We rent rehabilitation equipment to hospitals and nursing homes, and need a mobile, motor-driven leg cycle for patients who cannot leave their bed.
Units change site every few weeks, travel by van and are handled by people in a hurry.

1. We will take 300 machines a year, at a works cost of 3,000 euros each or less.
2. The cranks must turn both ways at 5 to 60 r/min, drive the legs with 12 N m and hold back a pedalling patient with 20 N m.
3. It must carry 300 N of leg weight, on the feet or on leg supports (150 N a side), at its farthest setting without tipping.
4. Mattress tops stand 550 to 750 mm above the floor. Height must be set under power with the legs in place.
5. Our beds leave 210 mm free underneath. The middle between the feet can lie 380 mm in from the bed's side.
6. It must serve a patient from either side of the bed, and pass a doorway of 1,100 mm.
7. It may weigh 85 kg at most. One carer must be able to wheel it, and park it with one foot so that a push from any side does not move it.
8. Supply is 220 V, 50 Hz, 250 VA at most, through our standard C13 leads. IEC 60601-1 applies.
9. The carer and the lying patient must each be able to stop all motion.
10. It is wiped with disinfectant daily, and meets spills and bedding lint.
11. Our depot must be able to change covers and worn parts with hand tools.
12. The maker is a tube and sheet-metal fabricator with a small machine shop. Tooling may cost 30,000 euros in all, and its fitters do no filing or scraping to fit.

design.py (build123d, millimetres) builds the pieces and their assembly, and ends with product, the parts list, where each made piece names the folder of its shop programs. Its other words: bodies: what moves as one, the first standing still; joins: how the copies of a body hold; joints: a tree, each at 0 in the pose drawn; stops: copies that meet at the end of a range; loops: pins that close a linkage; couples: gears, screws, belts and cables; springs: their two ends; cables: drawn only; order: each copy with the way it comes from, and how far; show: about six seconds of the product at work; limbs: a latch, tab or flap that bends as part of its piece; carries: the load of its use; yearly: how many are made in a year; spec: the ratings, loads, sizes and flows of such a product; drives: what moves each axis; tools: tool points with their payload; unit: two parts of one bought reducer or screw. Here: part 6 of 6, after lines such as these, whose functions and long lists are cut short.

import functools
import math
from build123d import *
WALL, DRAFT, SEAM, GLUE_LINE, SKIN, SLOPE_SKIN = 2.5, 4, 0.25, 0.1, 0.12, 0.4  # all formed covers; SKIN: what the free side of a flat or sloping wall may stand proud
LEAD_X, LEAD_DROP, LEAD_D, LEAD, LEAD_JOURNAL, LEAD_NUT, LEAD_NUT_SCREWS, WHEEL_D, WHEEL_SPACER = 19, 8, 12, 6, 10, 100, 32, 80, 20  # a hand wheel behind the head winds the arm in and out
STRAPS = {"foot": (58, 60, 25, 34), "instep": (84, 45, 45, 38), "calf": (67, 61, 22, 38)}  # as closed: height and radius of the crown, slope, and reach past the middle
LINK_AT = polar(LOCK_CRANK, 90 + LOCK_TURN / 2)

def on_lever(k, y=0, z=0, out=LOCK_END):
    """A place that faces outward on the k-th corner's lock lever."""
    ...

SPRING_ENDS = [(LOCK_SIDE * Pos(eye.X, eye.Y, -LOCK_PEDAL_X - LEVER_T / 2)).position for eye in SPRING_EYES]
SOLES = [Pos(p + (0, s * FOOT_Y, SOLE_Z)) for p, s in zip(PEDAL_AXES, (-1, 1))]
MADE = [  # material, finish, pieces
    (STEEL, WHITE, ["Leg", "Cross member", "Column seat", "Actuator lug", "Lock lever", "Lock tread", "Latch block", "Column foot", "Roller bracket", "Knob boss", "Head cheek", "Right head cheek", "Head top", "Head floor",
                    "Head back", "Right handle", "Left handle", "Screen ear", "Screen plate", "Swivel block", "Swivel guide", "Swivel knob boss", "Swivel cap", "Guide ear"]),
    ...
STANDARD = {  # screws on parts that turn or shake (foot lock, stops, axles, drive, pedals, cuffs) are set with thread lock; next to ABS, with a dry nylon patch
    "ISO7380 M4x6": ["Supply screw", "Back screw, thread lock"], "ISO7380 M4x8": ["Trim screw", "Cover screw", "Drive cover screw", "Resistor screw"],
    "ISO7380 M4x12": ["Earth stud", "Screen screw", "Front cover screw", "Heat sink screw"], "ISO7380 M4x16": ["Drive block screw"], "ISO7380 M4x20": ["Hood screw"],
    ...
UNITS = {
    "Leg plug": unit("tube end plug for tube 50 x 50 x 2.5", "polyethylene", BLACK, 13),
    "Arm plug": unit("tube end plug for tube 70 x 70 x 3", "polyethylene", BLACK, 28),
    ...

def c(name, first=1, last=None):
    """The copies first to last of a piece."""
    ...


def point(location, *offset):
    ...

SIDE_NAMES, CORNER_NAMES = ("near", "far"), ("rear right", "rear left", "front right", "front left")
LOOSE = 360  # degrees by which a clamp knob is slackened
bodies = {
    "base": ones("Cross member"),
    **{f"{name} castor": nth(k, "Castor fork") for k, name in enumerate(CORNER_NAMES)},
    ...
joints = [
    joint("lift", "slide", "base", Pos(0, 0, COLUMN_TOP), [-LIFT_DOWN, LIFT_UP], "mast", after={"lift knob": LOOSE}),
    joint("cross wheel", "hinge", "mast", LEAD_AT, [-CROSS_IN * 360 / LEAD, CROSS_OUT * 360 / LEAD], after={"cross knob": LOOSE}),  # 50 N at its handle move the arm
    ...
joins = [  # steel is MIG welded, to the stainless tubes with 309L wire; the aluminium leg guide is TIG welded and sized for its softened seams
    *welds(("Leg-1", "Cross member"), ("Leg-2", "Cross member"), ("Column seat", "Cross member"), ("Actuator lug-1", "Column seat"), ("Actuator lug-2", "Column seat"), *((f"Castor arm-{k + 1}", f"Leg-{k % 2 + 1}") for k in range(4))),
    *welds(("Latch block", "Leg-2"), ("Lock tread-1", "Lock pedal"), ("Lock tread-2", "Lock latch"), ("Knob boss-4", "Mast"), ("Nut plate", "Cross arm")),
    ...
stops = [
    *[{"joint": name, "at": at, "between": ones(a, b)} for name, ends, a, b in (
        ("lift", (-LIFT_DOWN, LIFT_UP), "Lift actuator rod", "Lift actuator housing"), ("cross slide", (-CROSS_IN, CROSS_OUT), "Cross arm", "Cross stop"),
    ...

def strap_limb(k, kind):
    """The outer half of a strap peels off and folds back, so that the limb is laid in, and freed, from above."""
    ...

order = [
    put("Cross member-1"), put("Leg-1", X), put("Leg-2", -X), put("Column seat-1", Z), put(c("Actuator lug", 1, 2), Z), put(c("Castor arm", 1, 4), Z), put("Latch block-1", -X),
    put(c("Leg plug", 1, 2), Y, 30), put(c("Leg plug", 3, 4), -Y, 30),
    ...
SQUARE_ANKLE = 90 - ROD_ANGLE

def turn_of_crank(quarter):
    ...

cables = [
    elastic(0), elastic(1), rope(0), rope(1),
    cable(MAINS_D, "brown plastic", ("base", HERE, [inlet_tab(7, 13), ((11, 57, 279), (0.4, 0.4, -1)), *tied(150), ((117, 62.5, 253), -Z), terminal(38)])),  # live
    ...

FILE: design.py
product = {
    "name": "Bedside lower limb rehabilitation robot",
    "yearly": 300,
    "pieces": {**{name: {"folder": name.lower().replace(" ", "_"), "material": material, "finish": finish} for material, finish, names in MADE for name in names},
               **{name: {"bought": size} for size, names in STANDARD.items() for name in names}, **UNITS},
    "bodies": bodies,
    "joins": joins,
    "joints": joints,
    "stops": stops,
    "loops": [{"between": [link, f"{CORNER_NAMES[k]} lock"], "at": point(on_lever(k, *LINK_AT)), "axis": [1, 0, 0]} for k, link in ((2, "right link"), (3, "left link"))],
    "couples": [{"follows": "motor shaft", "drive": "crank", "between": ["Motor pulley-1", "Crank pulley-1"], "belt": "Timing belt-1"},
                {"follows": "cross slide", "drive": "cross wheel", "ratio": LEAD / 360, "between": ["Lead nut-1", "Lead screw-1"], "starts": 2, "unit": True}],
    "springs": [{"copy": "Lock spring-1", "from": ["lock latch", point(Pos(SPRING_ENDS[0]))], "to": ["foot lock", point(Pos(SPRING_ENDS[1]))]}],
    "limbs": [strap_limb(k, kind) for k in (0, 1) for kind in STRAPS],
    "drives": [{"joint": "crank", "by": ["Gearmotor body-1", "Gearmotor shaft-1"], "rated": 12, "peak": 20, "speed": 720, "brake": False},  # 4.2 N m x 62 / 20, less losses
               {"joint": "lift", "by": ["Lift actuator housing-1", "Lift actuator rod-1"], "rated": 2500, "peak": 2500, "speed": 10, "brake": True}],
    "tools": [{"on": f"Foot shell-{k + 1}", "at": point(SOLES[k], 0, 0, WALL), "payload_kg": 10} for k in (0, 1)],  # of each 15 kg leg; the cords carry the rest
    "cables": cables,
    "order": order,
    "show": [{"move": {"lift knob": LOOSE, "cross knob": LOOSE, "reach knob": LOOSE, "near ankle knob": LOOSE, "far ankle knob": LOOSE}, "seconds": 0.4},
             {"move": {"lift": 160, "cross wheel": 80 * 360 / LEAD, "reach": 100, "screen swivel": 40, **{f"{side} {name}": s * SQUARE_ANKLE for side in SIDE_NAMES for name, s in (("pedal", -1), ("calf rod", 1))}}, "seconds": 1.6},
             {"move": {"lift knob": 0, "cross knob": 0, "reach knob": 0, "near ankle knob": 0, "far ankle knob": 0}, "seconds": 0.4},
             *[turn_of_crank(quarter) for quarter in range(1, 9)]],
    "carries": [{"on": c("Foot shell", 1, 2), "newtons": 300}],
    "spec": {"grams": 65000, "volts": 220, "watts": 250, "loads": [{"on": reel, "newtons": 150, "way": [0, 0, -1]} for reel in c("Cord reel", 1, 2)]},
}
